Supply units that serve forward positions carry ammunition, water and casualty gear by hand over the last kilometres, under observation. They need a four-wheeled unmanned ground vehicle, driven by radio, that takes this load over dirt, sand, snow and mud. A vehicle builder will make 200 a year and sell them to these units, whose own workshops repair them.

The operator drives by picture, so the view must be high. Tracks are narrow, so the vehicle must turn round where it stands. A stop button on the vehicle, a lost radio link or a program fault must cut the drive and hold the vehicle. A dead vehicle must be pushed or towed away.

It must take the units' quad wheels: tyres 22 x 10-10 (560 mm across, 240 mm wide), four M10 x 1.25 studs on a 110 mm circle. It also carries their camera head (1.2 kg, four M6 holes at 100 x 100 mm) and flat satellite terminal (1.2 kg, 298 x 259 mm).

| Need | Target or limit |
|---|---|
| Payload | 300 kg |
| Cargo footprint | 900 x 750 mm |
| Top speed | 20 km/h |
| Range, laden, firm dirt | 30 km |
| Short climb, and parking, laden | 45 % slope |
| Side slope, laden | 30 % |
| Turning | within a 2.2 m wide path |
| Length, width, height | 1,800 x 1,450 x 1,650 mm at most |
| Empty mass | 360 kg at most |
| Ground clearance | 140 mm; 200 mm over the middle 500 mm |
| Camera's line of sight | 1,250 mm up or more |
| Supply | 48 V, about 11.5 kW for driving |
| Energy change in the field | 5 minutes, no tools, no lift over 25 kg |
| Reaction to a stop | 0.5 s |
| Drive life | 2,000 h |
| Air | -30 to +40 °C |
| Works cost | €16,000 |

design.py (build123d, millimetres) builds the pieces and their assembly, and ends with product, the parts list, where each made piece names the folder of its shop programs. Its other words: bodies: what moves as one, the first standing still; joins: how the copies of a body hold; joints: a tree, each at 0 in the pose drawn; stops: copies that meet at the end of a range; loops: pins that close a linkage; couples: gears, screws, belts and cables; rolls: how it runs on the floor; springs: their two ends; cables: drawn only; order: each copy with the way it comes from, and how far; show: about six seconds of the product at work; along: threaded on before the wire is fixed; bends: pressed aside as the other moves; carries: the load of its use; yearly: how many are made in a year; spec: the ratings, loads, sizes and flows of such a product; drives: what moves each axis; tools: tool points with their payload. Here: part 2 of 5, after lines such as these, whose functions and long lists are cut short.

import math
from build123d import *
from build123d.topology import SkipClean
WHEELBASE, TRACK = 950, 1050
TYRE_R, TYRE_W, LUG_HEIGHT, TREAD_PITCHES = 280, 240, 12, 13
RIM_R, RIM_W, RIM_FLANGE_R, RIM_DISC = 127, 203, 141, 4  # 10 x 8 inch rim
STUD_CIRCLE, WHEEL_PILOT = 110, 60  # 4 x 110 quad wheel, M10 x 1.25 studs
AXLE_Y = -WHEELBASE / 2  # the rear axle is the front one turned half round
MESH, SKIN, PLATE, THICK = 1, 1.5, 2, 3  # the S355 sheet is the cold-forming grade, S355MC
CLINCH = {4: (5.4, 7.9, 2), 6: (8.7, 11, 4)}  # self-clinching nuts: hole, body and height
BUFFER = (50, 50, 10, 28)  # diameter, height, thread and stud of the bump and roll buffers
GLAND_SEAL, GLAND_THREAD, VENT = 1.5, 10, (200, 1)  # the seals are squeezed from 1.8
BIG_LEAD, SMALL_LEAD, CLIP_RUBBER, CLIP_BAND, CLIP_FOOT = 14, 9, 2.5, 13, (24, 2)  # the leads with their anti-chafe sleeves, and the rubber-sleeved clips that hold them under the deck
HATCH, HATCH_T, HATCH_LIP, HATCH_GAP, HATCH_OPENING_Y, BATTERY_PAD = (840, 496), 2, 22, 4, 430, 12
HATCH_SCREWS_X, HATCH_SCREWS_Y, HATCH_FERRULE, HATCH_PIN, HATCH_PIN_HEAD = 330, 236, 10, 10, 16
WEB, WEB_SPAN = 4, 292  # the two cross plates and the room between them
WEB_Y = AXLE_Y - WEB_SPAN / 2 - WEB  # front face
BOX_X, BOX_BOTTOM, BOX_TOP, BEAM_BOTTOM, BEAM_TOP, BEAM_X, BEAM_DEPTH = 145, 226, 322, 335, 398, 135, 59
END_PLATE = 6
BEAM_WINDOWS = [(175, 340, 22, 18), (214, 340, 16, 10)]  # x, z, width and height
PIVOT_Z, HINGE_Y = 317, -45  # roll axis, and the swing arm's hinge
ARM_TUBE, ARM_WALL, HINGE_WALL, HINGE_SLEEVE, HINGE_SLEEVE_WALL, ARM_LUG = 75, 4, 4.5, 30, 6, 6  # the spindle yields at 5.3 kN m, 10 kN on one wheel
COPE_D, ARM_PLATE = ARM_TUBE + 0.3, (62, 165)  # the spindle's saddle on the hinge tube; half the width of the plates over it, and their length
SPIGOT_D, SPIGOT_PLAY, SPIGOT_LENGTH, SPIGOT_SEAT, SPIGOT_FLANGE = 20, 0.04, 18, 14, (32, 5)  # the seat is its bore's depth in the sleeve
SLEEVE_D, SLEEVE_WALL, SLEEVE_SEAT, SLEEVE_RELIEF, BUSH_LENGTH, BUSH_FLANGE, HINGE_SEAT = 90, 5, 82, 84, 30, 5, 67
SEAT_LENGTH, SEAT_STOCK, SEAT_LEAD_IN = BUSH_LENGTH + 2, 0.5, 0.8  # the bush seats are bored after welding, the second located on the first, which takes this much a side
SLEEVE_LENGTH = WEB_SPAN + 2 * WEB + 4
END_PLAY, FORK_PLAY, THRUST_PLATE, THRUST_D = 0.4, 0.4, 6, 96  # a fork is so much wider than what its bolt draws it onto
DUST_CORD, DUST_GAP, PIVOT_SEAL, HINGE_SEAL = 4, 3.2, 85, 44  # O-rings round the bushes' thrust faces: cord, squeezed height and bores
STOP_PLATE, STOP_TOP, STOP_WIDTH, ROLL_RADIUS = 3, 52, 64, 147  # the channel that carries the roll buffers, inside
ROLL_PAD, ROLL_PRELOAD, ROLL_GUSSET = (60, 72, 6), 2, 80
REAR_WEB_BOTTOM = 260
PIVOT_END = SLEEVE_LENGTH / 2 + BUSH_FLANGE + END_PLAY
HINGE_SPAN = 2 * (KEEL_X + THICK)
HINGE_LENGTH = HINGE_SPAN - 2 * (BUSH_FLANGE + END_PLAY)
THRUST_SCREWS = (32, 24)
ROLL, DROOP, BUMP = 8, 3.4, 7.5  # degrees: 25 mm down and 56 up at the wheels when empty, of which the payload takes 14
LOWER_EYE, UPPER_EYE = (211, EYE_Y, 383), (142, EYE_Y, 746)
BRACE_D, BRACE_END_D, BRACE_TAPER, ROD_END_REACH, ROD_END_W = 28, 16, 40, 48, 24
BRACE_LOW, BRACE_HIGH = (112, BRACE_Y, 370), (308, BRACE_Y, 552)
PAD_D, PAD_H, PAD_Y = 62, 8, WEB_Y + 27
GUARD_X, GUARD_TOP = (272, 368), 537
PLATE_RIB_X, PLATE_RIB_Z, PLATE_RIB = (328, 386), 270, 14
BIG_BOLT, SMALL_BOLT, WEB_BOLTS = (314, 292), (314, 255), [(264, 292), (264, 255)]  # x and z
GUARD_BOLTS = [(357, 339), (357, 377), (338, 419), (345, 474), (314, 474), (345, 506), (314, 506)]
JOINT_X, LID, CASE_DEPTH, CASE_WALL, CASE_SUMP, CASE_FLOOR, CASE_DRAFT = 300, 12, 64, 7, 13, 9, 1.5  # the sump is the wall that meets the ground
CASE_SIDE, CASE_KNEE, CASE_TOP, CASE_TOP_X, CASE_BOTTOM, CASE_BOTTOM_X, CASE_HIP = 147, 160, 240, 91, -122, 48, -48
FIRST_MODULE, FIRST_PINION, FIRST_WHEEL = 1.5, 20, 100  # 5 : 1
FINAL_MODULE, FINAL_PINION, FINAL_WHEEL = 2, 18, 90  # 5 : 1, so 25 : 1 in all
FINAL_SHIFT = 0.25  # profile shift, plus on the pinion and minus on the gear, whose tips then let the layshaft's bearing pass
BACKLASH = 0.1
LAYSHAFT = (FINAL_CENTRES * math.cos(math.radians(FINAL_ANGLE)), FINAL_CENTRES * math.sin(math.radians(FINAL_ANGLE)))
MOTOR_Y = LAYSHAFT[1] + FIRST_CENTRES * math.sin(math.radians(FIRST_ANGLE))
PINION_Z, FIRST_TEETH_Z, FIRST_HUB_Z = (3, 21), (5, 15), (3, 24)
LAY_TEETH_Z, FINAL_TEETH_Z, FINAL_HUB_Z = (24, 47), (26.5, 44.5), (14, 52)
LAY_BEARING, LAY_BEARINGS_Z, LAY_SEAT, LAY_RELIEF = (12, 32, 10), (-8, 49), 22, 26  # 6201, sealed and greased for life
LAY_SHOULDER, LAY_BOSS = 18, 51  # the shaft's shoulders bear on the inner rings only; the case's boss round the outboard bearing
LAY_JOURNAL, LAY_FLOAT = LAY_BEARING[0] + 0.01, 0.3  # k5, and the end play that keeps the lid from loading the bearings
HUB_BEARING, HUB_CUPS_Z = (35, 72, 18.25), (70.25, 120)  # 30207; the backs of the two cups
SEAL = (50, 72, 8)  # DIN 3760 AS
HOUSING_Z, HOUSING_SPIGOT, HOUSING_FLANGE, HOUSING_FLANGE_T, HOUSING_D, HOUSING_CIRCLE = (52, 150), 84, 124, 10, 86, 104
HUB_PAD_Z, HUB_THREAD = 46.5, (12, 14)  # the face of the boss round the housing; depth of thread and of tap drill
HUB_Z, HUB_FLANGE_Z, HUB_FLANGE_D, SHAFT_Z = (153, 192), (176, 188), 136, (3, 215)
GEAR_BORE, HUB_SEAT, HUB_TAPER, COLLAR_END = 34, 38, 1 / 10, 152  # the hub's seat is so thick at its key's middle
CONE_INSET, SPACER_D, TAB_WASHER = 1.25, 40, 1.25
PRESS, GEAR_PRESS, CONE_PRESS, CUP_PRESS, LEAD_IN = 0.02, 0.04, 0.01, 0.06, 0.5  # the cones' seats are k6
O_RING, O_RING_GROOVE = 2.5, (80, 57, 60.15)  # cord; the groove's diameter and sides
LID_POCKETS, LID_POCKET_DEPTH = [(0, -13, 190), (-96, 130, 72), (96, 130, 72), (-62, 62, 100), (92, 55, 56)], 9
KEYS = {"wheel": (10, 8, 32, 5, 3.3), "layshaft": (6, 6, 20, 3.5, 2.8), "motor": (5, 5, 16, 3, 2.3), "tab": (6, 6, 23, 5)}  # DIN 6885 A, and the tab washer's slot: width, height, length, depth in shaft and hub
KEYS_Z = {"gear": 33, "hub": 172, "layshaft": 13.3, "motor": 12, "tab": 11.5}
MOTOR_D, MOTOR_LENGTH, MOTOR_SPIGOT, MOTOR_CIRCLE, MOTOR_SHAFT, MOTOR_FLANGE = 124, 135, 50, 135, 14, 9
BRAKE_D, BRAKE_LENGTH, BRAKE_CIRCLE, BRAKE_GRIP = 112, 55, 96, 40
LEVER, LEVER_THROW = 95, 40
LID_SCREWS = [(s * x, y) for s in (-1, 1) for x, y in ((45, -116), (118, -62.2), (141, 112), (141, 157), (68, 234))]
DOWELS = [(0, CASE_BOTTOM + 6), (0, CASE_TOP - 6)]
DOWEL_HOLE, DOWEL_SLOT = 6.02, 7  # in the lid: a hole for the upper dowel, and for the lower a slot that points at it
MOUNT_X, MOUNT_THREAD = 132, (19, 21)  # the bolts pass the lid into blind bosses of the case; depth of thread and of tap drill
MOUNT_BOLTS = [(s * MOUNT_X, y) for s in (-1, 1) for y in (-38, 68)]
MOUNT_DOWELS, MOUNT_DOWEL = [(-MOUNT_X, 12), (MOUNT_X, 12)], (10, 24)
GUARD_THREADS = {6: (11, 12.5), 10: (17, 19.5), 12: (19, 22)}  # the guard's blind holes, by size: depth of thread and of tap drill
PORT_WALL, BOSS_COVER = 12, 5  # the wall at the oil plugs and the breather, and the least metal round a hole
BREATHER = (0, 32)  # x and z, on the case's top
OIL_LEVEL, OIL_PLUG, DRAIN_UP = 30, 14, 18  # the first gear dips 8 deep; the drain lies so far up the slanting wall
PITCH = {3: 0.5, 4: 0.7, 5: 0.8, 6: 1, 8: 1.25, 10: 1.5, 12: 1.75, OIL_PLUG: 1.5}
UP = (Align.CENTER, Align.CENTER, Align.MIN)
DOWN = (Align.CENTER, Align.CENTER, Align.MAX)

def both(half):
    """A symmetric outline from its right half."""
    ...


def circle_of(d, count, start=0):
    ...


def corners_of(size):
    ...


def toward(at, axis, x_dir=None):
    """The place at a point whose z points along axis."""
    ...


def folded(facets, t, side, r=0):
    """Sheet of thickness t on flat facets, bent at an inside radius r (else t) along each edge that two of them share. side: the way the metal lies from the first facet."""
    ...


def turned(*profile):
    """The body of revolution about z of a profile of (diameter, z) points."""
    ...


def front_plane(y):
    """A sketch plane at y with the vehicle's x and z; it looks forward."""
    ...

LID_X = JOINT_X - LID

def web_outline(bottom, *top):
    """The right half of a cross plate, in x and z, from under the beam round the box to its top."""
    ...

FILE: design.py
def make_front_web():
    x, _, z = LOWER_EYE
    face = [(u, WEB_Y, v) for u, v in both(web_outline(BEAM_BOTTOM, (x + 26, BOX_TOP), (x + 19, z + 4), (x + 8, z + 17), (x - 10, z + 17), (x - 24, z + 2), (BEAM_X + 8, z + 2), (BEAM_X, z - 1)))]
    lip = [(BEAM_X, WEB_Y + BEAM_DEPTH, BEAM_TOP), (BEAM_X, WEB_Y + BEAM_DEPTH, BRACE_LOW[2] - 15)]
    with BuildPart() as web:
        add(folded([face, both([(BEAM_X, WEB_Y, BEAM_TOP), lip[0]]), both(lip)], WEB, (0, 1, 0)))
        with BuildSketch(front_plane(WEB_Y)):
            with Locations((0, PIVOT_Z)):
                Circle(SLEEVE_D / 2 + 0.15)
            with Locations(*both([(x, z)])):
                Circle(10.5 / 2)
            with Locations(*both(WEB_BOLTS)):
                Circle(5.5)
            for u, v, wide, high in BEAM_WINDOWS:
                with Locations(*both([(u, v)])):
                    RectangleRounded(wide, high, 2)
        extrude(amount=-WEB, mode=Mode.SUBTRACT)
        with BuildSketch(front_plane(WEB_Y + BEAM_DEPTH)):
            with Locations(*both([(BRACE_LOW[0], BRACE_LOW[2])])):
                Circle(10.5 / 2)
            with Locations((0, PIVOT_Z)):
                Circle(SLEEVE_D / 2 + 0.15)
        extrude(amount=WEB, mode=Mode.SUBTRACT)
        with Locations((0, PAD_Y, BEAM_TOP)):
            Cylinder(CLINCH[6][0] / 2, WEB, align=DOWN, mode=Mode.SUBTRACT)
    return web.part


def make_rear_web():  # the deep one, which carries most of the axle's bending
    with BuildPart() as web:
        with BuildSketch():
            Polygon(*both(web_outline(REAR_WEB_BOTTOM, (LOWER_EYE[0] + 26, BOX_TOP))), align=None)
            with Locations((0, PIVOT_Z)):
                Circle(SLEEVE_D / 2 + 0.15, mode=Mode.SUBTRACT)
            with Locations(*both([(BRACE_LOW[0], BRACE_LOW[2])])):
                Circle(13, mode=Mode.SUBTRACT)  # a socket reaches the braces' lower bolts
            with Locations((-(BOX_X + LID_X) / 2, TYRE_R - 8), ((BOX_X + LID_X) / 2, TYRE_R - 8)):
                SlotOverall(104, 56, mode=Mode.SUBTRACT)
        extrude(amount=WEB)
    return web.part


def make_axle_box():
    y = WEB_SPAN / 2
    ridge = [(BOX_X + 1, -y, BOX_TOP), (BOX_X + 1, y, BOX_TOP)]
    with BuildPart() as box:
        add(folded([ridge + [(LID_X - END_PLATE, v, z) for _, v, z in ridge[::-1]], ridge + [(x, v, BOX_BOTTOM) for x, v, _ in ridge[::-1]]], THICK, (0, 0, -1)))
        with BuildSketch(Plane.YZ.offset(BOX_X + 1)):
            with Locations(*[(u, TYRE_R + v) for u, v in MOUNT_BOLTS if v < 0]):
                Circle(10)  # a socket reaches the drive's lower bolts
        extrude(amount=THICK, mode=Mode.SUBTRACT)
        with BuildSketch(Plane.XY.offset(BOX_TOP)):
            with Locations(((BOX_X + LID_X) / 2, 0)):
                RectangleRounded(84, 150, 25)  # mud falls through
        extrude(amount=-THICK, mode=Mode.SUBTRACT)
    return box.part


def make_axle_tie():  # under the sleeve from box to box: it takes the wheels' thrust to the pivot
    with BuildPart() as tie:
        Box(2 * (BOX_X + 1), WEB_SPAN, PLATE, align=DOWN)
        with GridLocations(BOX_X, WEB_SPAN / 2 - 10, 2, 2):
            Hole(44)
    return tie.part


def make_end_plate():  # the drive is hung in it by two dowels, and then bolted
    (x, y), ear, top, d = MOUNT_BOLTS[-1], 16, BOX_TOP - TYRE_R, MOUNT_DOWEL[0] + 0.3
    with BuildPart() as plate:
        with BuildSketch():
            Polygon(*both([(WEB_SPAN / 2, BOX_BOTTOM - TYRE_R), (WEB_SPAN / 2, y + ear), (x - ear, y + ear), (x - 3.5 * ear, top + 6)]), align=None)
            with Locations((0, -8)):
                RectangleRounded(220, 64, 24, mode=Mode.SUBTRACT)
            with Locations(*MOUNT_BOLTS):
                Circle(4.5, mode=Mode.SUBTRACT)
            with Locations(MOUNT_DOWELS[0]):
                Circle(d / 2, mode=Mode.SUBTRACT)
            with Locations(MOUNT_DOWELS[1]):
                SlotOverall(d + 2, d, mode=Mode.SUBTRACT)
        extrude(amount=-END_PLATE)
    return plate.part


def make_shock_lug():
    high = LOWER_EYE[2] - BOX_TOP
    with BuildPart() as lug:
        with BuildSketch() as outline:
            Polygon(*both([(30, -high), (17, 17)]), align=None)
            fillet(outline.vertices().group_by(Axis.Y)[-1], 14)
            Circle(10.5 / 2, mode=Mode.SUBTRACT)
        extrude(amount=WEB)
    return lug.part


def bushed_tube(d, length, seat, stock=0, relief=None):
    """The profile of a tube about z = 0 with a seat and a lead-in at each end, and stock left in the seats; it may be relieved between them."""
    h, bore = length / 2, seat - 2 * stock
    half = [(relief, h - SEAT_LENGTH), (bore, h - SEAT_LENGTH)] if relief else []
    half += [(bore, h - SEAT_LEAD_IN - stock), (seat + 2 * SEAT_LEAD_IN, h), (d, h)]
    return half + [(a, -b) for a, b in reversed(half)]


def pivot_sleeve_profile(stock=0):
    return bushed_tube(SLEEVE_D, SLEEVE_LENGTH, SLEEVE_SEAT, stock, SLEEVE_RELIEF)


def hinge_tube_profile(stock=0):
    return bushed_tube(ARM_TUBE, HINGE_LENGTH, HINGE_SEAT, stock)


PIVOT_NIPPLE, HINGE_NIPPLE = toward((0, -SLEEVE_D / 2, 0), (0, -1, 0)), toward((-ARM_TUBE / 2, 0, 62), (-1, 0, 0))


def greased_tube(profile, nipple):
    """It is filled with grease through the nipple, until that shows at the dust seals."""
    with BuildPart() as tube:
        add(turned(*profile))
        with Locations(nipple):
            Cylinder(3, 6, align=DOWN, mode=Mode.SUBTRACT)
    return tube.part


def make_pivot_sleeve():
    return greased_tube(pivot_sleeve_profile(), PIVOT_NIPPLE)


def make_hinge_tube():
    return greased_tube(hinge_tube_profile(), HINGE_NIPPLE)


def bush_profile(bore, seat, flange, seal):
    """A flanged bush of fabric laminate, still tight in its seat at -30 C and shut in behind its flange, which stands on z = 0 and is stepped for the dust seal."""
    d = seat + 0.1
    return [(bore, -BUSH_LENGTH), (d - 2, -BUSH_LENGTH), (d, -BUSH_LENGTH + 1), (d, 0), (flange, 0), (flange, BUSH_STEP), (seal, BUSH_STEP), (seal, BUSH_FLANGE), (bore + 2, BUSH_FLANGE), (bore, BUSH_FLANGE - 1)]


BUSH_STEP = BUSH_FLANGE + END_PLAY - DUST_GAP
PIVOT_BUSH = bush_profile(ARM_TUBE + 0.5, SLEEVE_SEAT, THRUST_D, PIVOT_SEAL)
HINGE_BUSH = bush_profile(HINGE_SLEEVE + 0.5, HINGE_SEAT, ARM_TUBE - 1, HINGE_SEAL)


def make_pivot_bush():
    return turned(*PIVOT_BUSH)


def make_hinge_bush():
    return turned(*HINGE_BUSH)


def round_tube(d, wall, length):
    with BuildPart() as tube:
        Cylinder(d / 2, length, align=UP)
        Hole(d / 2 - wall)
    return tube.part


SLEEVE_END = (HINGE_SPAN - FORK_PLAY) / 2
HINGE_SLEEVE_HALF = [(HINGE_SLEEVE - 2 * HINGE_SLEEVE_WALL, SPIGOT_SEAT), (SPIGOT_D, SPIGOT_SEAT), (SPIGOT_D, LEAD_IN), (SPIGOT_D + 2 * LEAD_IN, 0), (HINGE_SLEEVE - 2, 0), (HINGE_SLEEVE, 1)]
HINGE_SLEEVE_PROFILE = [(d, s * (SLEEVE_END - z)) for s in (1, -1) for d, z in HINGE_SLEEVE_HALF[::s]]


def make_hinge_sleeve():  # its chamfers lead it in between the lugs, which the bolt then draws onto it
    return turned(*HINGE_SLEEVE_PROFILE)


HINGE_SPIGOT = [(12.5, -SPIGOT_LENGTH), (SPIGOT_D - SPIGOT_PLAY - 2, -SPIGOT_LENGTH), (SPIGOT_D - SPIGOT_PLAY, 1 - SPIGOT_LENGTH), (SPIGOT_D - SPIGOT_PLAY, 0), (SPIGOT_FLANGE[0], 0),
                (SPIGOT_FLANGE[0], SPIGOT_FLANGE[1] - 1), (SPIGOT_FLANGE[0] - 2, SPIGOT_FLANGE[1]), (12.5, SPIGOT_FLANGE[1])]


def make_hinge_spigot():
    """Passes the lug into the sleeve's end and takes the hinge's load in shear; its flange is the washer of the bolt, which only clamps"""
    return turned(*HINGE_SPIGOT)


PLUG_PROUD, PLUG_LENGTH, PLUG_VENT = 4, 14, 4
COPE_Z = HINGE_Y - AXLE_Y + PIVOT_END - PLUG_PROUD
SPINDLE_LENGTH = math.floor(COPE_Z - math.sqrt((COPE_D / 2) ** 2 - (ARM_TUBE / 2 - ARM_WALL) ** 2)) - 1  # the saddle's horns end at their full wall
PLUG_D = ARM_TUBE - 2 * ARM_WALL - 0.2
SPINDLE_PLUG = [(PLUG_VENT, 0), (PLUG_D - 1, 0), (PLUG_D, -0.5), (PLUG_D, 1 - PLUG_LENGTH), (PLUG_D - 2, -PLUG_LENGTH), (PLUG_VENT, -PLUG_LENGTH)]


def spindle_blank():
    return round_tube(ARM_TUBE, ARM_WALL, SPINDLE_LENGTH)


def make_spindle():  # the axle rolls about it; its end is coped to the hinge tube and welded to that all round
    with BuildPart() as spindle:
        add(spindle_blank())
        with BuildSketch(Plane.YZ):
            with Locations((0, COPE_Z)):
                Circle(COPE_D / 2)
        extrude(amount=ARM_TUBE, both=True, mode=Mode.SUBTRACT)
    return spindle.part


def make_spindle_plug():  # its middle hole vents the spindle while that is welded, and the thrust plate then covers it
    with BuildPart() as plug:
        add(turned(*SPINDLE_PLUG))
        with Locations(*corners_of(THRUST_SCREWS)):
            Hole(3)
    return plug.part


def make_thrust_plate():
    with BuildPart() as plate:
        with BuildSketch():
            Circle(THRUST_D / 2)
            with Locations(*corners_of(THRUST_SCREWS)):
                Circle(3.3, mode=Mode.SUBTRACT)
        extrude(amount=THRUST_PLATE)
    return plate.part


def make_arm_plate():  # a gusset over the welded saddle, short of the bush seats
    wide, long = ARM_PLATE
    with BuildPart() as plate:
        with BuildSketch() as outline:
            Polygon(*both([(20, -long), (wide, -20), (wide, 10)]), align=None)
            fillet(outline.vertices(), 6)
        extrude(amount=THICK)
    return plate.part


ROLL_BUFFER_Y = STOP_PLATE + STOP_WIDTH / 2  # behind the stop plate's face
ROLL_PAD_TOP = STOP_TOP - BUFFER[1] + ROLL_PRELOAD


def make_stop_plate():
    """A channel across the spindle: its front is the thrust collar, and its ends carry the roll buffers. At 230 N/mm each they hold the
    loaded hull to 9 degrees a g. They bear a lifted wheel; only a harder blow squeezes one so far that the channel's edge lies flat on its pad"""
    x, front, rear = ROLL_RADIUS + ROLL_PAD[0] / 2, STOP_PLATE, STOP_PLATE + STOP_WIDTH
    over_pad = lambda u: (u, u * math.tan(math.radians(ROLL)) + ROLL_PAD_TOP / math.cos(math.radians(ROLL)))
    leg = lambda y, *foot: both([(u, y, v) for u, v in [(x, STOP_TOP), over_pad(x), over_pad(ROLL_RADIUS - 35), *foot]])
    with BuildPart() as plate:
        add(folded([both([(x, front, STOP_TOP), (x, rear, STOP_TOP)]), leg(front, (38, -40), (18, -STOP_TOP)), leg(rear, (60, 8))], STOP_PLATE, (0, 0, 1)))
        with BuildSketch(Plane.XZ):
            Circle(ARM_TUBE / 2 + 0.15)
        extrude(amount=-rear - STOP_PLATE, mode=Mode.SUBTRACT)
        with Locations(*both([(ROLL_RADIUS, ROLL_BUFFER_Y, STOP_TOP)])):
            Cylinder(BUFFER[2] / 2 + 0.5, STOP_PLATE, align=UP, mode=Mode.SUBTRACT)
    return plate.part


def make_roll_pad():  # behind the rear web; a roll buffer stands on it
    with BuildPart() as pad:
        with BuildSketch() as outline:
            Rectangle(*ROLL_PAD[:2], align=(Align.CENTER, Align.MIN))
            fillet(outline.vertices().group_by(Axis.Y)[-1], 22)
        extrude(amount=-ROLL_PAD[2])
    return pad.part


def make_roll_gusset():  # under the pad, in line with the axle box's wall
    with BuildPart() as gusset:
        with BuildSketch():
            Polygon((0, 0), (0, -ROLL_GUSSET), (8, -ROLL_GUSSET), (ROLL_PAD[1] - 6, -8), (ROLL_PAD[1] - 6, 0), align=None)
        extrude(amount=WEB / 2, both=True)
    return gusset.part


BUMP_PAD = [(6.6, 0), (PAD_D, 0), (PAD_D, PAD_H - 2), (PAD_D - 4, PAD_H), (13.8, PAD_H), (6.6, PAD_H - 3.6)]


def make_bump_pad():
    return turned(*BUMP_PAD)


GUARD_Y = AXLE_Y - CASE_SIDE
LEAN = Vector(0, CASE_SIDE - CASE_TOP_X, CASE_TOP - CASE_KNEE).normalized()


def guard_place(x, z):
    """The place at x and z on the gear case's front; its z points forward, out of the case."""
    over = max(z - TYRE_R - CASE_KNEE, 0)
    return toward((x, GUARD_Y + over * LEAN.Y / LEAN.Z, z), (0, -LEAN.Z, LEAN.Y) if over else (0, -1, 0), (1, 0, 0))


def make_left_guard():
    """The tall plate on the gear case's front; its top holds the brace."""
    (x0, x1), eye = GUARD_X, BRACE_HIGH
    knee = [(x1, GUARD_Y, TYRE_R + CASE_KNEE), (x0, GUARD_Y, TYRE_R + CASE_KNEE)]
    top = [(x0, AXLE_Y - CASE_TOP_X, TYRE_R + CASE_TOP), (x1, AXLE_Y - CASE_TOP_X, TYRE_R + CASE_TOP)]
    foot = [(x0, BOX_TOP + 2), (LID_X + 2, BOX_TOP + 2), (LID_X + 2, BOX_BOTTOM + 4), (x1, BOX_BOTTOM + 4)]
    ear = [(x1, GUARD_TOP), (eye[0] + 26, GUARD_TOP), (eye[0] + 10, eye[2] + 14), (eye[0] - 10, eye[2] + 14), (eye[0] - 20, GUARD_TOP), (x0, GUARD_TOP)]
    with BuildPart() as guard:
        add(folded([knee + [(x, GUARD_Y, z) for x, z in foot], knee + top, top + [(x, top[0][1], z) for x, z in ear]], THICK, (0, -1, 0)))
        for holes, d in ((GUARD_BOLTS, 7), ([BIG_BOLT], 13.5), ([SMALL_BOLT], 11)):
            with Locations(*[guard_place(*h) for h in holes]):
                Cylinder(d / 2, 3 * THICK, mode=Mode.SUBTRACT)
        with Locations(toward((eye[0], top[0][1], eye[2]), (0, -1, 0))):
            Cylinder(10.5 / 2, 3 * THICK, mode=Mode.SUBTRACT)
    return guard.part


def make_right_guard():
    return mirror(make_left_guard(), Plane.YZ)


def make_box_plate():
    """Ties the axle box to the gear case, across their fronts."""
    with BuildPart() as plate:
        with BuildSketch():
            with Locations((BOX_X, BOX_BOTTOM)):
                RectangleRounded(GUARD_X[1] - BOX_X, BOX_TOP - BOX_BOTTOM, 3, align=Align.MIN)
            with Locations(SMALL_BOLT, *WEB_BOLTS):
                Circle(5.5, mode=Mode.SUBTRACT)
            with Locations(BIG_BOLT):
                Circle(13.5 / 2, mode=Mode.SUBTRACT)
        extrude(amount=THICK / 2, both=True)
    return plate.part


def make_plate_rib():
    """Stiffens the box plate's outer end, between its two rows of bolts; y = 0 is the plate's face."""
    (x0, x1), corner = PLATE_RIB_X, GUARD_X[1]
    with BuildPart() as fin:
        with BuildSketch():
            Polygon((x0, 0), (x0, -4), (corner, -PLATE_RIB), (x1, -PLATE_RIB), (x1, THICK), (corner, THICK), (corner, 0), align=None)
        extrude(amount=THICK)
    return fin.part


BRACE_LENGTH, BRACE_THREAD = math.dist(BRACE_LOW, BRACE_HIGH) - 2 * ROD_END_REACH + 36, 24
BRACE = [(d, s * (BRACE_LENGTH / 2 - z)) for s in (1, -1) for d, z in [(0, 0), (BRACE_END_D, 0), (BRACE_D, BRACE_TAPER)][::s]]


def make_brace():
    with BuildPart() as brace:
        add(turned(*BRACE))
        with Locations(Pos(0, 0, BRACE_LENGTH / 2), Rot(180, 0, 0) * Pos(0, 0, BRACE_LENGTH / 2)):
            Cylinder(5, BRACE_THREAD, align=DOWN, mode=Mode.SUBTRACT)
            Cylinder(8.5 / 2, BRACE_THREAD + 5, align=DOWN, mode=Mode.SUBTRACT)
    return brace.part


# ---- Wheel drive
# Each case is filled with gear oil SAE 80W-90 to its level plug, 1.4 l: the first gear dips and carries it up to the pinion, and the taper rollers lie under it.
# Every bolt of the mount, the guard and the hub housing ends in a blind hole, and the mount dowels end on the case's joint face, so any of them comes out dry.
# The lid and the motor's flange go on with flange sealant, and every screw that has no lock nut with a thread locker, which also seals the motor's four,
# 98 and more above the oil; oil and sealant are not drawn
CASE_OUTLINE = both([(CASE_BOTTOM_X, CASE_BOTTOM), (CASE_SIDE, CASE_HIP), (CASE_SIDE, CASE_KNEE), (CASE_TOP_X, CASE_TOP)])
HUB_SCREWS, MOTOR_SCREWS = circle_of(HOUSING_CIRCLE, 6), [(x, y + MOTOR_Y) for x, y in circle_of(MOTOR_CIRCLE, 4, 45)]
DRIVE = toward((JOINT_X, AXLE_Y, TYRE_R), (1, 0, 0), (0, 1, 0))  # the front left drive
CASE_CORNER, CASE_FILLET, DOWEL_DEPTH, LID_THREAD = 6, 6, 10, (15, 19)  # depth of thread and of tap drill


def oil_plugs(hand):
    """The places of the level plug and the drain plug, on the side away from the guard."""
    foot = Vector(hand * CASE_BOTTOM_X, CASE_BOTTOM, CASE_DEPTH / 2)
    slant = (Vector(hand * CASE_SIDE, CASE_HIP, CASE_DEPTH / 2) - foot).normalized()
    return [toward((hand * CASE_SIDE, OIL_LEVEL + OIL_PLUG / 2, CASE_DEPTH / 2), (hand, 0, 0)), toward(foot + slant * DRAIN_UP, slant.cross(Vector(0, 0, hand)))]


def case_ports(hand):
    """The tapped holes through the case's wall, as (place, thread); hand 1 is the front left and rear right case."""
    return [(toward((BREATHER[0], CASE_TOP, BREATHER[1]), (0, 1, 0)), 8), *[(p, OIL_PLUG) for p in oil_plugs(hand)]]


def guard_holes(hand):
    """The blind holes for the guard and the box plate, as (place, thread)."""
    holes = [(DRIVE.inverse() * guard_place(*at), d) for at, d in [(BIG_BOLT, 12), (SMALL_BOLT, 10), *[(g, 6) for g in GUARD_BOLTS]]]
    flip = lambda v: (hand * v.X, v.Y, v.Z)
    return [(toward(flip(p.position), flip(p.z_axis.direction)), d) for p, d in holes]


def case_bosses(hand):
    """The ribs that stand in from the wall round its holes, from the joint to the floor, as (x, y, direction, width, reach from the outside)."""
    level = case_ports(hand)[1][0].position
    bosses = [(p.position.X, p.position.Y, math.degrees(math.atan2(*tuple(p.z_axis.direction)[1::-1])), d + 2 * BOSS_COVER, GUARD_THREADS[d][1] + d / 4 + BOSS_COVER - 1) for p, d in guard_holes(hand)]
    for holes, d in ((MOUNT_BOLTS, 8), (MOUNT_DOWELS, MOUNT_DOWEL[0]), (LID_SCREWS + DOWELS, 6)):
        r = d / 2 + BOSS_COVER
        bosses += [(x, CASE_TOP, 90, 2 * r, CASE_TOP - y + r) if y > CASE_KNEE else (math.copysign(CASE_SIDE, x), y, 0, 2 * r, CASE_SIDE - abs(x) + r) for x, y in holes if y > CASE_HIP]
    return [*bosses, (level.X, level.Y, 90, 2 * PORT_WALL, OIL_PLUG / 2 + PORT_WALL)]


def case_room(hand, stock=0):
    """The gear room as cast, with its draft and bosses; stock is left on the bosses' faces and the rim."""
    floor = CASE_DEPTH - CASE_FLOOR
    with BuildPart() as room:
        with BuildSketch() as plan:
            Polygon(*CASE_OUTLINE, align=None)
            offset(amount=-CASE_WALL, kind=Kind.INTERSECTION)
            add(Pos(0, CASE_SUMP - CASE_WALL) * plan.sketch, mode=Mode.INTERSECT)
            for x, y, way, wide, reach in case_bosses(hand):
                with Locations((x, y)):
                    SlotOverall(2 * reach, wide, way, mode=Mode.SUBTRACT)
            offset(amount=-CASE_FILLET)
            offset(amount=CASE_FILLET)
        extrude(amount=floor, taper=CASE_DRAFT)
        fillet(room.edges().group_by(Axis.Z)[-1], 3)
        if stock:
            extrude(plan.sketch, -stock, taper=-CASE_DRAFT)
        for at, d, z in (((0, 0), HOUSING_FLANGE, HUB_PAD_Z), (LAYSHAFT, LAY_BOSS, LAY_BEARINGS_Z[1])):
            with Locations((*at, z - stock)):
                Cone(d / 2 - stock / 2, d / 2 + (floor - z) / 2, floor - z + stock, align=UP, mode=Mode.SUBTRACT)
            fillet(room.edges(Select.LAST).filter_by(GeomType.CIRCLE).sort_by(Axis.Z)[-1], 4)
    return room.part


def case_outline():
    with BuildSketch() as outline:
        Polygon(*CASE_OUTLINE, align=None)
        fillet(outline.vertices(), CASE_CORNER)
    return outline.sketch


def mouths(builder, d, z):
    return builder.edges().filter_by(GeomType.CIRCLE).filter_by(lambda e: math.isclose(e.radius, d / 2) and abs(e.arc_center.Z - z) < 0.01)


def blind_thread(d, depths):
    """A tapped hole that goes down from z = 0, with the rest of its tap drill's hole."""
    thread, drilled = depths
    core = round(d - PITCH[d], 1)
    return turned((0, 0), (d, 0), (d, -thread), (core, -thread), (core, -drilled), (0, -drilled))

def gear_case(hand):
    room, over = case_room(hand), Rot(180, 0, 0)
    threads = [(Pos(x, y, CASE_DEPTH), 8, HUB_THREAD) for x, y in HUB_SCREWS] + [(Pos(*at) * over, 6, LID_THREAD) for at in LID_SCREWS] + [(Pos(*at) * over, 8, MOUNT_THREAD) for at in MOUNT_BOLTS]
    with BuildPart() as case:
        extrude(case_outline(), CASE_DEPTH)
        add(room, mode=Mode.SUBTRACT)
        Cylinder(HOUSING_SPIGOT / 2, CASE_DEPTH, align=UP, mode=Mode.SUBTRACT)
        with Locations((*LAYSHAFT, LAY_BEARINGS_Z[1])):
            Cylinder(LAY_BEARING[1] / 2, LAY_BEARING[2] + LAY_FLOAT, align=UP, mode=Mode.SUBTRACT)
            Cylinder(LAY_RELIEF / 2, LAY_BEARING[2] + 1, align=UP, mode=Mode.SUBTRACT)
        chamfer([*mouths(case, HOUSING_SPIGOT, CASE_DEPTH), *mouths(case, LAY_BEARING[1], LAY_BEARINGS_Z[1])], LEAD_IN)
        add([place * blind_thread(d, depths) for place, d, depths in threads + [(p, d, GUARD_THREADS[d]) for p, d in guard_holes(hand)]], mode=Mode.SUBTRACT)
        with Locations(*DOWELS):
            Cylinder(3, DOWEL_DEPTH, align=UP, mode=Mode.SUBTRACT)
        for place, d in case_ports(hand):
            with Locations(place * Pos(0, 0, 1)):
                Cylinder(d / 2, PORT_WALL + 6, align=DOWN, mode=Mode.SUBTRACT)
    return case.part


def make_left_gear_case():
    return gear_case(1)


def make_right_gear_case():
    return gear_case(-1)


def make_case_lid():
    """Closes the gear case on flange sealant and carries the motor; the mount bolts clamp it between the axle and the case."""
    with BuildPart() as lid:
        with BuildSketch():
            add(case_outline())
            for holes, d in ((LID_SCREWS, 6.6), (DOWELS[1:], DOWEL_HOLE), (MOUNT_BOLTS, 9), (MOUNT_DOWELS, MOUNT_DOWEL[0]), (MOTOR_SCREWS, 6), ([(0, MOTOR_Y)], MOTOR_SPIGOT)):
                with Locations(*holes):
                    Circle(d / 2, mode=Mode.SUBTRACT)
            with Locations(DOWELS[0]):
                SlotOverall(DOWEL_SLOT, DOWEL_HOLE, 90, mode=Mode.SUBTRACT)
        extrude(amount=-LID)
        with Locations(LAYSHAFT):
            Cylinder(LAY_BEARING[1] / 2, -LAY_BEARINGS_Z[0], align=DOWN, mode=Mode.SUBTRACT)
            Cylinder(LAY_RELIEF / 2, 1 - LAY_BEARINGS_Z[0], align=DOWN, mode=Mode.SUBTRACT)
        chamfer(mouths(lid, LAY_BEARING[1], 0), LEAD_IN)
        for x, y, d in LID_POCKETS:
            with Locations((x, y)):
                Hole(d / 2, LID_POCKET_DEPTH)
    return lid.part


def toothed(module, teeth, z, bore, shift=0):
    """A ring of involute teeth, 20 degrees, from z[0] to z[1]; a tooth stands on +x."""
    pitch = module * teeth / 2
    base, root, tip = pitch * math.cos(math.radians(20)), pitch - (1.25 - shift) * module, tip_d(module, teeth, shift) / 2
    involute = lambda r: math.tan(a := math.acos(min(base / r, 1))) - a
    thickness = module * (math.pi / 2 + 2 * shift * math.tan(math.radians(20))) - BACKLASH
    half = lambda r: thickness / (2 * pitch) + involute(pitch) - involute(r)
    polar = lambda r, a: (r * math.cos(a), r * math.sin(a))
    foot = max(base, root)
    radii = [foot + (tip - foot) * (k / 4) ** 1.5 for k in range(5)]
    edges = []
    for k in range(teeth):
        a, step = 2 * math.pi * k / teeth, 2 * math.pi / teeth
        rise, fall = [polar(r, a - half(r)) for r in radii], [polar(r, a + half(r)) for r in reversed(radii)]
        start, end = polar(root, a - half(root)), polar(root, a + half(root))
        edges += [Edge.make_spline([Vector(p) for p in rise]), Edge.make_line(rise[-1], fall[0]), Edge.make_spline([Vector(p) for p in fall]), Edge.make_line(end, polar(root, a + step - half(root)))]
        edges += [Edge.make_line(start, rise[0]), Edge.make_line(fall[-1], end)] if base > root else []
    with BuildPart() as disc:
        with BuildSketch(Plane.XY.offset(z[0])):
            add(Face(Wire(edges), [Wire.make_circle(bore / 2)]))
        extrude(amount=z[1] - z[0])
    return disc.part


def tip_d(module, teeth, shift=0):
    return module * (teeth + 2 + 2 * shift)


def in_mesh(way, turn, teeth, pinion):
    """The turn of a pinion that lies at the angle way from a gear which has this turn."""
    return way + 180 - (180 - (way - turn) * teeth) / pinion


def keyway(bore, key):
    """What the broach takes out of a hub, on its +x side."""
    return Box(bore / 2 + KEYS[key][4], KEYS[key][0], 600, align=(Align.MIN, Align.CENTER, Align.CENTER), mode=Mode.PRIVATE)


def key_place(shaft, key, z):
    """The floor of a key's seat, on a shaft's +x side."""
    return toward((shaft / 2 - KEYS[key][3], 0, z), (1, 0, 0), (0, 0, 1))


def make_key(key):
    width, height, length = KEYS[key][:3]
    with BuildPart() as part:
        with BuildSketch():
            SlotOverall(length, width)
        extrude(amount=height)
    return part.part


def wheel_blank(bore, hub, hub_z, tip, teeth_z):
    """The turned profile of a gear with its hub."""
    (h0, h1), (t0, t1) = hub_z, teeth_z
    return [(bore, h0 + 0.5), (bore + 1, h0), (hub, h0), (hub, t0), (tip, t0), (tip, t1), (hub, t1), (hub, h1), (bore + 1, h1), (bore, h1 - 0.5)]


PINION_D = tip_d(FIRST_MODULE, FIRST_PINION)
MOTOR_PINION = [(MOTOR_SHAFT, PINION_Z[0] + 0.5), (MOTOR_SHAFT + 1, PINION_Z[0]), (PINION_D, PINION_Z[0]), (PINION_D, PINION_Z[1]), (MOTOR_SHAFT + 1, PINION_Z[1]), (MOTOR_SHAFT, PINION_Z[1] - 0.5)]
FIRST_GEAR = wheel_blank(LAY_SEAT, 36, FIRST_HUB_Z, tip_d(FIRST_MODULE, FIRST_WHEEL), FIRST_TEETH_Z)
FINAL_GEAR = wheel_blank(GEAR_BORE, 54, FINAL_HUB_Z, tip_d(FINAL_MODULE, FINAL_WHEEL, -FINAL_SHIFT), FINAL_TEETH_Z)  # shrunk on: the fit alone holds 490 N m
FIRST_HOLES, FINAL_HOLES = (42, 94), (50, 113)  # six lightening holes, and their circle


def gear(profile, module, teeth, key, holes=None, shift=0):
    tip, under_root = tip_d(module, teeth, shift), module * (teeth - 4)
    with BuildPart() as wheel:
        add(turned(*[(under_root if d == tip else d, z) for d, z in profile]))
        add(keyway(profile[0][0], key), mode=Mode.SUBTRACT)
        add(toothed(module, teeth, [z for d, z in profile if d == tip], under_root, shift))
        if holes:
            with Locations(*circle_of(holes[1], 6, 30)):
                Hole(holes[0] / 2)
    return wheel.part


def make_motor_pinion():
    return gear(MOTOR_PINION, FIRST_MODULE, FIRST_PINION, "motor")


def make_first_gear():
    return gear(FIRST_GEAR, FIRST_MODULE, FIRST_WHEEL, "layshaft", FIRST_HOLES)


def make_final_gear():
    return gear(FINAL_GEAR, FINAL_MODULE, FINAL_WHEEL, "wheel", FINAL_HOLES, -FINAL_SHIFT)


LAY_CORE, LAY_TIP = LAY_SEAT + 8, tip_d(FINAL_MODULE, FINAL_PINION, FINAL_SHIFT)
TOOTH_LEAD = [(LAY_TIP, FINAL_TEETH_Z[1]), (LAY_TIP - 4 * FINAL_MODULE, LAY_TEETH_Z[1])]  # the teeth are chamfered where they overhang the final gear, and slide into mesh there


def layshaft_profile(*rim):
    bore, width, (z0, z1), seat = LAY_JOURNAL, LAY_BEARING[2], LAY_BEARINGS_Z, LAY_SEAT + PRESS
    return [(0, z0), (bore - 1.6, z0), (bore, z0 + 0.8), (bore, z0 + width), (LAY_SHOULDER, z0 + width), (LAY_SHOULDER, FIRST_HUB_Z[0] - 0.5), (seat - 1, FIRST_HUB_Z[0] - 0.5), (seat, FIRST_HUB_Z[0]),
            (seat, LAY_TEETH_Z[0]), *rim, (LAY_SHOULDER, LAY_TEETH_Z[1]), (LAY_SHOULDER, z1), (bore, z1), (bore, z1 + width - 0.8), (bore - 1.6, z1 + width), (0, z1 + width)]


def make_layshaft():
    with BuildPart() as shaft:
        add(turned(*layshaft_profile(*[(LAY_CORE, z) for z in LAY_TEETH_Z])))
        add(toothed(FINAL_MODULE, FINAL_PINION, LAY_TEETH_Z, LAY_CORE, FINAL_SHIFT))
        add(turned(*TOOTH_LEAD, (LAY_TIP + 2, LAY_TEETH_Z[1]), (LAY_TIP + 2, FINAL_TEETH_Z[1])), mode=Mode.SUBTRACT)
        add(key_place(LAY_SEAT, "layshaft", KEYS_Z["layshaft"]) * make_key("layshaft"), mode=Mode.SUBTRACT)
    return shaft.part


COLLAR_Z, SHAFT_D, CONE_SEAT = HUB_CUPS_Z[1] + HUB_BEARING[2], HUB_BEARING[0], HUB_BEARING[0] + CONE_PRESS
INNER_THREAD_END, OUTER_THREAD_START = FINAL_HUB_Z[0] + 2.5, HUB_Z[1] - 2
GEAR_SEAT, SPACER_Z = GEAR_BORE + GEAR_PRESS, (HUB_CUPS_Z[0] - CONE_INSET, HUB_CUPS_Z[1] + CONE_INSET)
SEAT_RELIEF = [(CONE_SEAT, SPACER_Z[0] + 1), (SHAFT_D - 0.5, SPACER_Z[0] + 3), (SHAFT_D - 0.5, SPACER_Z[1] - 3), (CONE_SEAT, SPACER_Z[1] - 1)]


def on_taper(z):
    return (HUB_SEAT + (KEYS_Z["hub"] - z) * HUB_TAPER, z)


SHAFT_TAPER = [on_taper(COLLAR_END), on_taper(OUTER_THREAD_START - 0.8)]
WHEEL_SHAFT = [(0, SHAFT_Z[0]), (28, SHAFT_Z[0]), (30, SHAFT_Z[0] + 1), (30, INNER_THREAD_END - 2.5), (27.7, INNER_THREAD_END - 2.5), (27.7, INNER_THREAD_END), (GEAR_BORE - 1, INNER_THREAD_END), (GEAR_SEAT, INNER_THREAD_END + 0.5),
               (GEAR_SEAT, FINAL_HUB_Z[1] + 0.5), (CONE_SEAT, FINAL_HUB_Z[1] + 1.5), *SEAT_RELIEF, (CONE_SEAT, COLLAR_Z), (SEAL[0] - 3.6, COLLAR_Z), (SEAL[0], COLLAR_Z + 3), (SEAL[0], COLLAR_END), *SHAFT_TAPER,
               (SHAFT_TAPER[1][0] - 1.6, OUTER_THREAD_START), (21.7, OUTER_THREAD_START), (21.7, OUTER_THREAD_START + 2.5), (24, OUTER_THREAD_START + 2.5), (24, SHAFT_Z[1] - 1), (22, SHAFT_Z[1]), (0, SHAFT_Z[1])]
GEAR_KEY, HUB_KEY, TAB_SLOT = key_place(GEAR_BORE, "wheel", KEYS_Z["gear"]), key_place(HUB_SEAT, "wheel", KEYS_Z["hub"]), key_place(GEAR_BORE, "tab", KEYS_Z["tab"])


def make_wheel_shaft():
    """From quenched and tempered bar. M30 x 1.5 inside clamps gear, cones and spacer to the collar; M24 x 1.5 outside draws the hub onto its taper."""
    with BuildPart() as shaft:
        add(turned(*WHEEL_SHAFT))
        for place, key in ((GEAR_KEY, "wheel"), (HUB_KEY, "wheel"), (TAB_SLOT, "tab")):
            add(place * make_key(key), mode=Mode.SUBTRACT)
    return shaft.part


def spacer_profile(stock=0):
    bore, (z0, z1) = SHAFT_D + 0.2, SPACER_Z
    return [(bore, z0 + 0.5), (bore + 1, z0), (SPACER_D, z0), (SPACER_D, z1 + stock), (bore, z1 + stock)]


def make_bearing_spacer():
    """Between the cones; ground to suit its housing and bearings, for 0.03 to 0.08 of end play with the nut tight."""
    return turned(*spacer_profile())


CUP_D, CUP_SEAT, FLANGE_TOP = HUB_BEARING[1], HUB_BEARING[1] - CUP_PRESS, CASE_DEPTH + HOUSING_FLANGE_T
HUB_HOUSING = [(CUP_D + 1.6, HOUSING_Z[0]), (HOUSING_SPIGOT - 1.64, HOUSING_Z[0]), (HOUSING_SPIGOT - 0.04, HOUSING_Z[0] + 0.8), (HOUSING_SPIGOT - 0.04, CASE_DEPTH), (HOUSING_FLANGE, CASE_DEPTH), (HOUSING_FLANGE, FLANGE_TOP - 1),
               (HOUSING_FLANGE - 2, FLANGE_TOP), (HOUSING_D + 3, FLANGE_TOP), (HOUSING_D, FLANGE_TOP + 1.5), (HOUSING_D, HOUSING_Z[1] - 1), (HOUSING_D - 2, HOUSING_Z[1]), (CUP_D + 1, HOUSING_Z[1]), (CUP_SEAT, HOUSING_Z[1] - 1.2),
               (CUP_SEAT, HUB_CUPS_Z[1]), (CUP_D - 8, HUB_CUPS_Z[1]), (CUP_D - 8, HUB_CUPS_Z[0]), (CUP_SEAT, HUB_CUPS_Z[0]), (CUP_SEAT, HOUSING_Z[0] + 0.8)]


def make_hub_housing():
    with BuildPart() as housing:
        add(turned(*HUB_HOUSING))
        d, z0, z1 = O_RING_GROOVE
        add(turned((d, z0), (HOUSING_D, z0), (HOUSING_D, z1), (d, z1)), mode=Mode.SUBTRACT)
        with Locations(*[(x, y, FLANGE_TOP) for x, y in HUB_SCREWS]):
            Hole(4.5, HOUSING_FLANGE_T)
    return housing.part


STUDS, STUD_KNURL = circle_of(STUD_CIRCLE, 4, 45), 12
WHEEL_HUB = [(on_taper(HUB_Z[0])[0] + 1.6, HUB_Z[0]), (WHEEL_PILOT, HUB_Z[0]), (WHEEL_PILOT, HUB_FLANGE_Z[0] - 6), (WHEEL_PILOT + 12, HUB_FLANGE_Z[0]), (HUB_FLANGE_D, HUB_FLANGE_Z[0]), (HUB_FLANGE_D, HUB_FLANGE_Z[1]),
             (WHEEL_PILOT, HUB_FLANGE_Z[1]), (WHEEL_PILOT, HUB_Z[1] - 1), (WHEEL_PILOT - 2, HUB_Z[1]), on_taper(HUB_Z[1]), on_taper(HUB_Z[0] + 0.8)]


def make_wheel_hub():
    with BuildPart() as hub:
        add(turned(*WHEEL_HUB))
        add(keyway(HUB_SEAT, "wheel"), mode=Mode.SUBTRACT)
        with Locations(*[(x, y, HUB_FLANGE_Z[1]) for x, y in STUDS]):
            Hole(STUD_KNURL / 2, HUB_FLANGE_Z[1] - HUB_FLANGE_Z[0])
    return hub.part


# ---- Bought: fasteners. A screw's origin is under its head, its shank points to -z; nuts and washers stand on z = 0
HEXAGON = {4: (7, 2.8), 5: (8, 3.5), 6: (10, 4), 8: (13, 5.3), 10: (16, 6.4), 12: (18, 7.5)}  # across flats, head
LOCK_NUT_HEIGHT = {4: 5, 5: 6.3, 6: 7, 8: 9.2, 10: 11.4, 12: 14.3}
SOCKET_HEAD = {3: (5.5, 2.5), 4: (7, 3), 5: (8.5, 4), 6: (10, 5), 8: (13, 6)}  # head, key
BUTTON_HEAD = {4: (7.6, 2.2, 2.5), 5: (9.5, 2.75, 3), 6: (10.5, 3.3, 4)}  # head, its height, key
WELD_NUT = {8: (14, 6.5), 10: (17, 8)}  # DIN 928: across, height


def hexagon(across, z0, z1):
    with BuildPart() as prism:
        with BuildSketch(Plane.XY.offset(z0)):
            RegularPolygon(across / 2, 6, major_radius=False)
        extrude(amount=z1 - z0)
    return prism.part


def shank(d, length):
    return [(d, 0), (d, 0.6 - length), (d - 1.2, -length), (0, -length)]


def make_hex_bolt(d, length):
    with BuildPart() as bolt:
        add(turned((0, 0), *shank(d, length)))
        add(hexagon(HEXAGON[d][0], 0, HEXAGON[d][1]))
    return bolt.part


def socket_screw(head, d, length, key):
    top = max(z for _, z in head)
    with BuildPart() as screw:
        add(turned((0, top), *head, *shank(d, length)[1:]))
        add(hexagon(key, top - d * 0.4, top), mode=Mode.SUBTRACT)
    return screw.part


def make_cap_screw(d, length):
    head, key = SOCKET_HEAD[d]
    return socket_screw([(head, d), (head, 0), (d, 0)], d, length, key)


def make_button_screw(d, length):
    head, high, key = BUTTON_HEAD[d]
    return socket_screw([(key * 1.25, high), (head * 0.8, high * 0.6), (head, high * 0.15), (head, 0), (d, 0)], d, length, key)


def make_countersunk_screw(d, length):
    return socket_screw([(2.24 * d, 0), (d, -0.62 * d)], d, length, SOCKET_HEAD[d][1] - 1)


def make_nut(d, across, high, flange=0):
    with BuildPart() as nut:
        add(hexagon(across, 0, high))
        if flange:
            Cylinder(flange / 2, high / 6, align=UP)
        Cylinder(d / 2, high, align=UP, mode=Mode.SUBTRACT)
    return nut.part


def make_lock_nut(d):
    across, high = HEXAGON[d][0], LOCK_NUT_HEIGHT[d]
    with BuildPart() as nut:
        add(make_nut(d, across, 0.74 * high))
        add(turned((d, 0), (across * 0.93, 0), (across * 0.93, 0.85 * high), (across * 0.8, high), (d, high)))
    return nut.part


def make_ring(bore, d, high):
    return turned((bore, 0), (d, 0), (d, high), (bore, high))


def make_clinch_nut(d):
    hole, body, high = CLINCH[d]
    return turned((d, -0.9), (hole, -0.9), (hole, 0), (body, 0), (body, high), (d, high))


def make_weld_nut(d):
    across, high = WELD_NUT[d]
    with BuildPart() as nut:
        Box(across, across, high, align=UP)
        Hole(d / 2)
    return nut.part


def make_hatch_screw():
    """Captive in its ferrule, which is pressed into the hatch; its ring lies folded round the knob."""
    with BuildPart() as screw:
        add(turned((0, 6), (14, 6), (16, 5), (16, 0), (HATCH_FERRULE, 0), (HATCH_FERRULE, -HATCH_T), (6, -HATCH_T), *shank(6, 12)[1:]))
        with Locations((0, 0, 3)):
            Torus(13, 1.5)
            Box(2, 26, 1.6)
    return screw.part


def make_dowel(d, length):
    return turned((0, 0), (0.8 * d, 0), (d, 0.1 * d), (d, length - 0.1 * d), (0.8 * d, length), (0, length))


def make_shaft_nut():
    """KM 6 slotted nut."""
    with BuildPart() as nut:
        add(make_ring(30, 45, 7))
        with PolarLocations(45 / 2, 4):
            Box(4, 5, 7, align=UP, mode=Mode.SUBTRACT)
    return nut.part


def make_tab_washer():
    """MB 6: its tongue lies in the shaft's slot, and one tab is bent into a slot of the nut."""
    with BuildPart() as washer:
        with BuildSketch():
            Circle(19)
            with PolarLocations(21, 12, start_angle=360 / 13, angular_range=360 * 12 / 13):
                Rectangle(7, 4)
            with Locations((20, 0)):
                Rectangle(4, 4)
            Circle(15.05, mode=Mode.SUBTRACT)
            with Locations((14.5, 0)):
                Rectangle(4, 5)
        extrude(amount=TAB_WASHER)
        with Locations((22 - TAB_WASHER / 2, 0)):
            Box(TAB_WASHER, 4, 5, align=UP)
    return washer.part


def make_oil_plug():
    return socket_screw([(18, 3), (19, 2.5), (19, 0), (OIL_PLUG, 0)], OIL_PLUG, 12, 6)


def make_grease_nipple():
    with BuildPart() as nipple:
        add(turned((0, 10.5), (3.2, 10.5), (6.5, 7.9), (6.5, 6.8), (4.9, 5.8), (4.9, 4.4), (6, 3), *shank(6, 5.5)[1:]))
        add(hexagon(7, 0, 3))
    return nipple.part


def make_wheel_stud():
    return turned((0, 4), (17, 4), (17, 0), (STUD_KNURL + 0.04, 0), (STUD_KNURL + 0.04, -11), (10, -11), *shank(10, 32)[1:])


def make_breather():
    with BuildPart() as breather:
        add(turned((0, 15), (10, 15), (13, 12), (13, 7), (8, 7), *shank(8, 10)))
        add(hexagon(13, 0, 5))
    return breather.part


def make_gland(thread, cable):
    with BuildPart() as gland:
        add(turned((cable, -GLAND_THREAD), (thread, -GLAND_THREAD), (thread, 0), (thread + 3, 0), (thread + 3, 18), (thread - 3, 24), (cable, 24)))
        for z0, z1 in ((0, 4), (8, 17)):
            add(hexagon(thread + 4, z0, z1))
        Hole(cable / 2)
    return gland.part


def make_clip(d):
    """A weld-on clip: its foot lies under z = 0, toward +y, and its tongue gets a rubber sleeve after coating and is bent shut round a lead along x"""
    r = d / 2 + CLIP_RUBBER
    with BuildPart() as clip:
        with BuildSketch(Plane.YZ):
            with Locations((0, -r)):
                Circle(r - 0.05)
            Rectangle(*CLIP_FOOT, align=(Align.MIN, Align.MAX))
            with Locations((0, -r)):
                Circle(d / 2, mode=Mode.SUBTRACT)
        extrude(amount=CLIP_BAND / 2, both=True)
    return clip.part


# ---- Bought: bearings, motor and brake
def make_taper_cup():
    return turned((58, 0), (CUP_D - 2, 0), (CUP_D, 1), (CUP_D, 15), (65.4, 15))


def make_taper_cone():
    """The inner ring with its cage of rollers, as one band."""
    return turned((SHAFT_D, CONE_INSET), (46, CONE_INSET), (46, 3), (58.66, 3), (64.32, 14.5), (52, 16), (52, HUB_BEARING[2]), (SHAFT_D + 2, HUB_BEARING[2]), (SHAFT_D, HUB_BEARING[2] - 1))


def make_ball_bearing_outer():
    return turned((18.5, 0.3), (27, 0.3), (27, 0), (LAY_BEARING[1], 0), (LAY_BEARING[1], 10), (27, 10), (27, 9.7), (18.5, 9.7))


def make_ball_bearing_inner():
    return make_ring(LAY_BEARING[0], 18.4, LAY_BEARING[2])


def make_shaft_seal():
    d, od, w = SEAL
    return turned((od - 1.5, 0), (od, 0.8), (od, w - 0.8), (od - 1.5, w), (od - 6, w), (od - 6, 2.2), (d + 5, 2.2), (d + 5.6, w - 0.4), (d + 3.6, w - 0.4), (d, 5.8), (d + 3.3, 2.2), (d, 0.8), (d, 0.3), (d + 3.5, 0))


def make_o_ring(bore, cord):
    with BuildPart() as ring:
        Torus((bore + cord) / 2, cord / 2)
    return ring.part


MOTOR_BACK = -LID - MOTOR_LENGTH
BRAKE_SCREWS, BRAKE_KEY_Z = circle_of(BRAKE_CIRCLE, 4, 45), MOTOR_BACK - 10
MOTOR_LEAD = toward((0, MOTOR_D / 2 + 40, -LID - 47), (0, 1, 0))  # where the lead leaves its gland


def make_motor_case():
    with BuildPart() as case:
        with BuildSketch(Plane.XY.offset(-LID)):
            RectangleRounded(MOTOR_D, MOTOR_D, 8)
            Circle(MOTOR_SPIGOT / 2, mode=Mode.SUBTRACT)
            with PolarLocations(MOTOR_CIRCLE / 2, 4, 45):
                Circle(3.3, mode=Mode.SUBTRACT)
        extrude(amount=-MOTOR_FLANGE)
        add(turned((17.1, -LID + 3), (MOTOR_SPIGOT - 1.04, -LID + 3), (MOTOR_SPIGOT - 0.04, -LID + 2.5), (MOTOR_SPIGOT - 0.04, -LID), (BRAKE_D, -LID), (BRAKE_D, MOTOR_BACK),
                   (20.1, MOTOR_BACK), (20.1, MOTOR_BACK + 22), (65, MOTOR_BACK + 22), (65, -LID - 22), (17.1, -LID - 22)))
        with Locations((0, 0, -LID - MOTOR_FLANGE)):
            with PolarLocations(MOTOR_D / 2 - 4, 24, 7.5):
                Box(8, 3.5, MOTOR_LENGTH - 20, align=DOWN)
        with Locations(MOTOR_LEAD):
            Cylinder(17, 22, align=DOWN)
        with Locations((0, MOTOR_D / 2 + 4, MOTOR_LEAD.position.Z)):
            Box(50, 32, 50)
        with Locations(*[(x, y, MOTOR_BACK) for x, y in BRAKE_SCREWS]):
            Cylinder(2.5, 13, align=UP, mode=Mode.SUBTRACT)
    return case.part


def make_motor_rotor():
    end = PINION_Z[1] - 0.5
    with BuildPart() as rotor:
        add(turned((0, end), (MOTOR_SHAFT - 1, end), (MOTOR_SHAFT, end - 0.5), (MOTOR_SHAFT, PINION_Z[0]), (17, PINION_Z[0]), (17, -LID - 22.2), (64, -LID - 22.2), (64, MOTOR_BACK + 22.2), (20, MOTOR_BACK + 22.2), (20, MOTOR_BACK),
                   (MOTOR_SHAFT, MOTOR_BACK), (MOTOR_SHAFT, MOTOR_BACK - 22), (0, MOTOR_BACK - 22)))
        for z in (KEYS_Z["motor"], BRAKE_KEY_Z):
            add(key_place(MOTOR_SHAFT, "motor", z) * make_key("motor"), mode=Mode.SUBTRACT)
        with Locations((0, 0, end)):
            Cylinder(2, 12, align=DOWN, mode=Mode.SUBTRACT)
    return rotor.part


def make_brake_body():
    """Coil, springs, armature plate and the release's cam in a closed housing, whose gasket lies on z = 0."""
    with BuildPart() as body:
        add(turned((86, 0), (BRAKE_D, 0), (BRAKE_D, 2 - BRAKE_LENGTH), (BRAKE_D - 4, -BRAKE_LENGTH), (12.1, -BRAKE_LENGTH), (12.1, 12 - BRAKE_LENGTH), (0, 12 - BRAKE_LENGTH), (0, -25), (32, -25), (32, -7.2), (86, -7.2)))
        with Locations(*[Pos(x, y, -BRAKE_LENGTH) * Rot(180, 0, 0) for x, y in BRAKE_SCREWS]):
            CounterBoreHole(5.3 / 2, 4.6, BRAKE_LENGTH - BRAKE_GRIP)
    return body.part


def make_brake_disc():
    with BuildPart() as disc:
        add(turned((MOTOR_SHAFT, 0), (30, 0), (30, -0.1), (82, -0.1), (82, -7.1), (30, -7.1), (30, -20), (MOTOR_SHAFT, -20)))
        add(keyway(MOTOR_SHAFT, "motor"), mode=Mode.SUBTRACT)
    return disc.part


def make_brake_lever():
    """Upright, the brake works. Thrown toward the hull, its cam lifts the armature and latches, and its switch keeps the motor off."""
    with BuildPart() as lever:
        with Locations((0, 0, -BRAKE_LENGTH)):
            add(turned((0, 11), (12, 11), (12, 0), (30, 0), (30, -8), (0, -8)))
        with BuildSketch(Plane.XY.offset(-BRAKE_LENGTH - 3)):
            Rectangle(14, LEVER, align=(Align.CENTER, Align.MIN))
        extrude(amount=-5)
        with Locations((0, LEVER, -BRAKE_LENGTH - 5.5)):
            Sphere(11)
    return lever.part


# ---- Bought: wheel, coil-over and rod end
RIM_MIDDLE = TRACK / 2 - JOINT_X
RIM_SHELL = [(RIM_FLANGE_R, RIM_W / 2 + 10), (RIM_FLANGE_R, RIM_W / 2), (RIM_R, RIM_W / 2), (RIM_R, RIM_W / 2 - 28), (RIM_R - 6, RIM_W / 2 - 34), (RIM_R - 6, 48), (RIM_R - 18, 36)]
RIM_BACK = [(RIM_R - 20.5, 37), (RIM_R - 8.5, 49), (RIM_R - 8.5, RIM_W / 2 - 33), (RIM_R - 2.5, RIM_W / 2 - 27), (RIM_R - 2.5, RIM_W / 2 + 2.5), (RIM_FLANGE_R - 2.5, RIM_W / 2 + 2.5), (RIM_FLANGE_R - 2.5, RIM_W / 2 + 10)]


def make_rim():
    mirrored = lambda half: [*[(2 * r, z) for r, z in half], *[(2 * r, -z) for r, z in reversed(half)]]
    face = HUB_FLANGE_Z[1] - RIM_MIDDLE
    with BuildPart() as rim:
        add(turned(*mirrored(RIM_SHELL), *mirrored(RIM_BACK[::-1])[::-1]))
        add(turned((WHEEL_PILOT + 0.3, face), (150, face), (2 * RIM_R - 39, face + 24), (2 * RIM_R - 39, face + 24 + RIM_DISC), (148, face + RIM_DISC), (WHEEL_PILOT + 0.3, face + RIM_DISC)))
        with Locations(*[(x, y, face + RIM_DISC) for x, y in STUDS]):
            Hole(5.5, RIM_DISC)
        with Locations(toward((RIM_R - 7, 0, 58), (-1, 0, 0.7))):
            Cylinder(4, 30, align=UP)  # the valve
    return rim.part


TREAD_HALF = 98
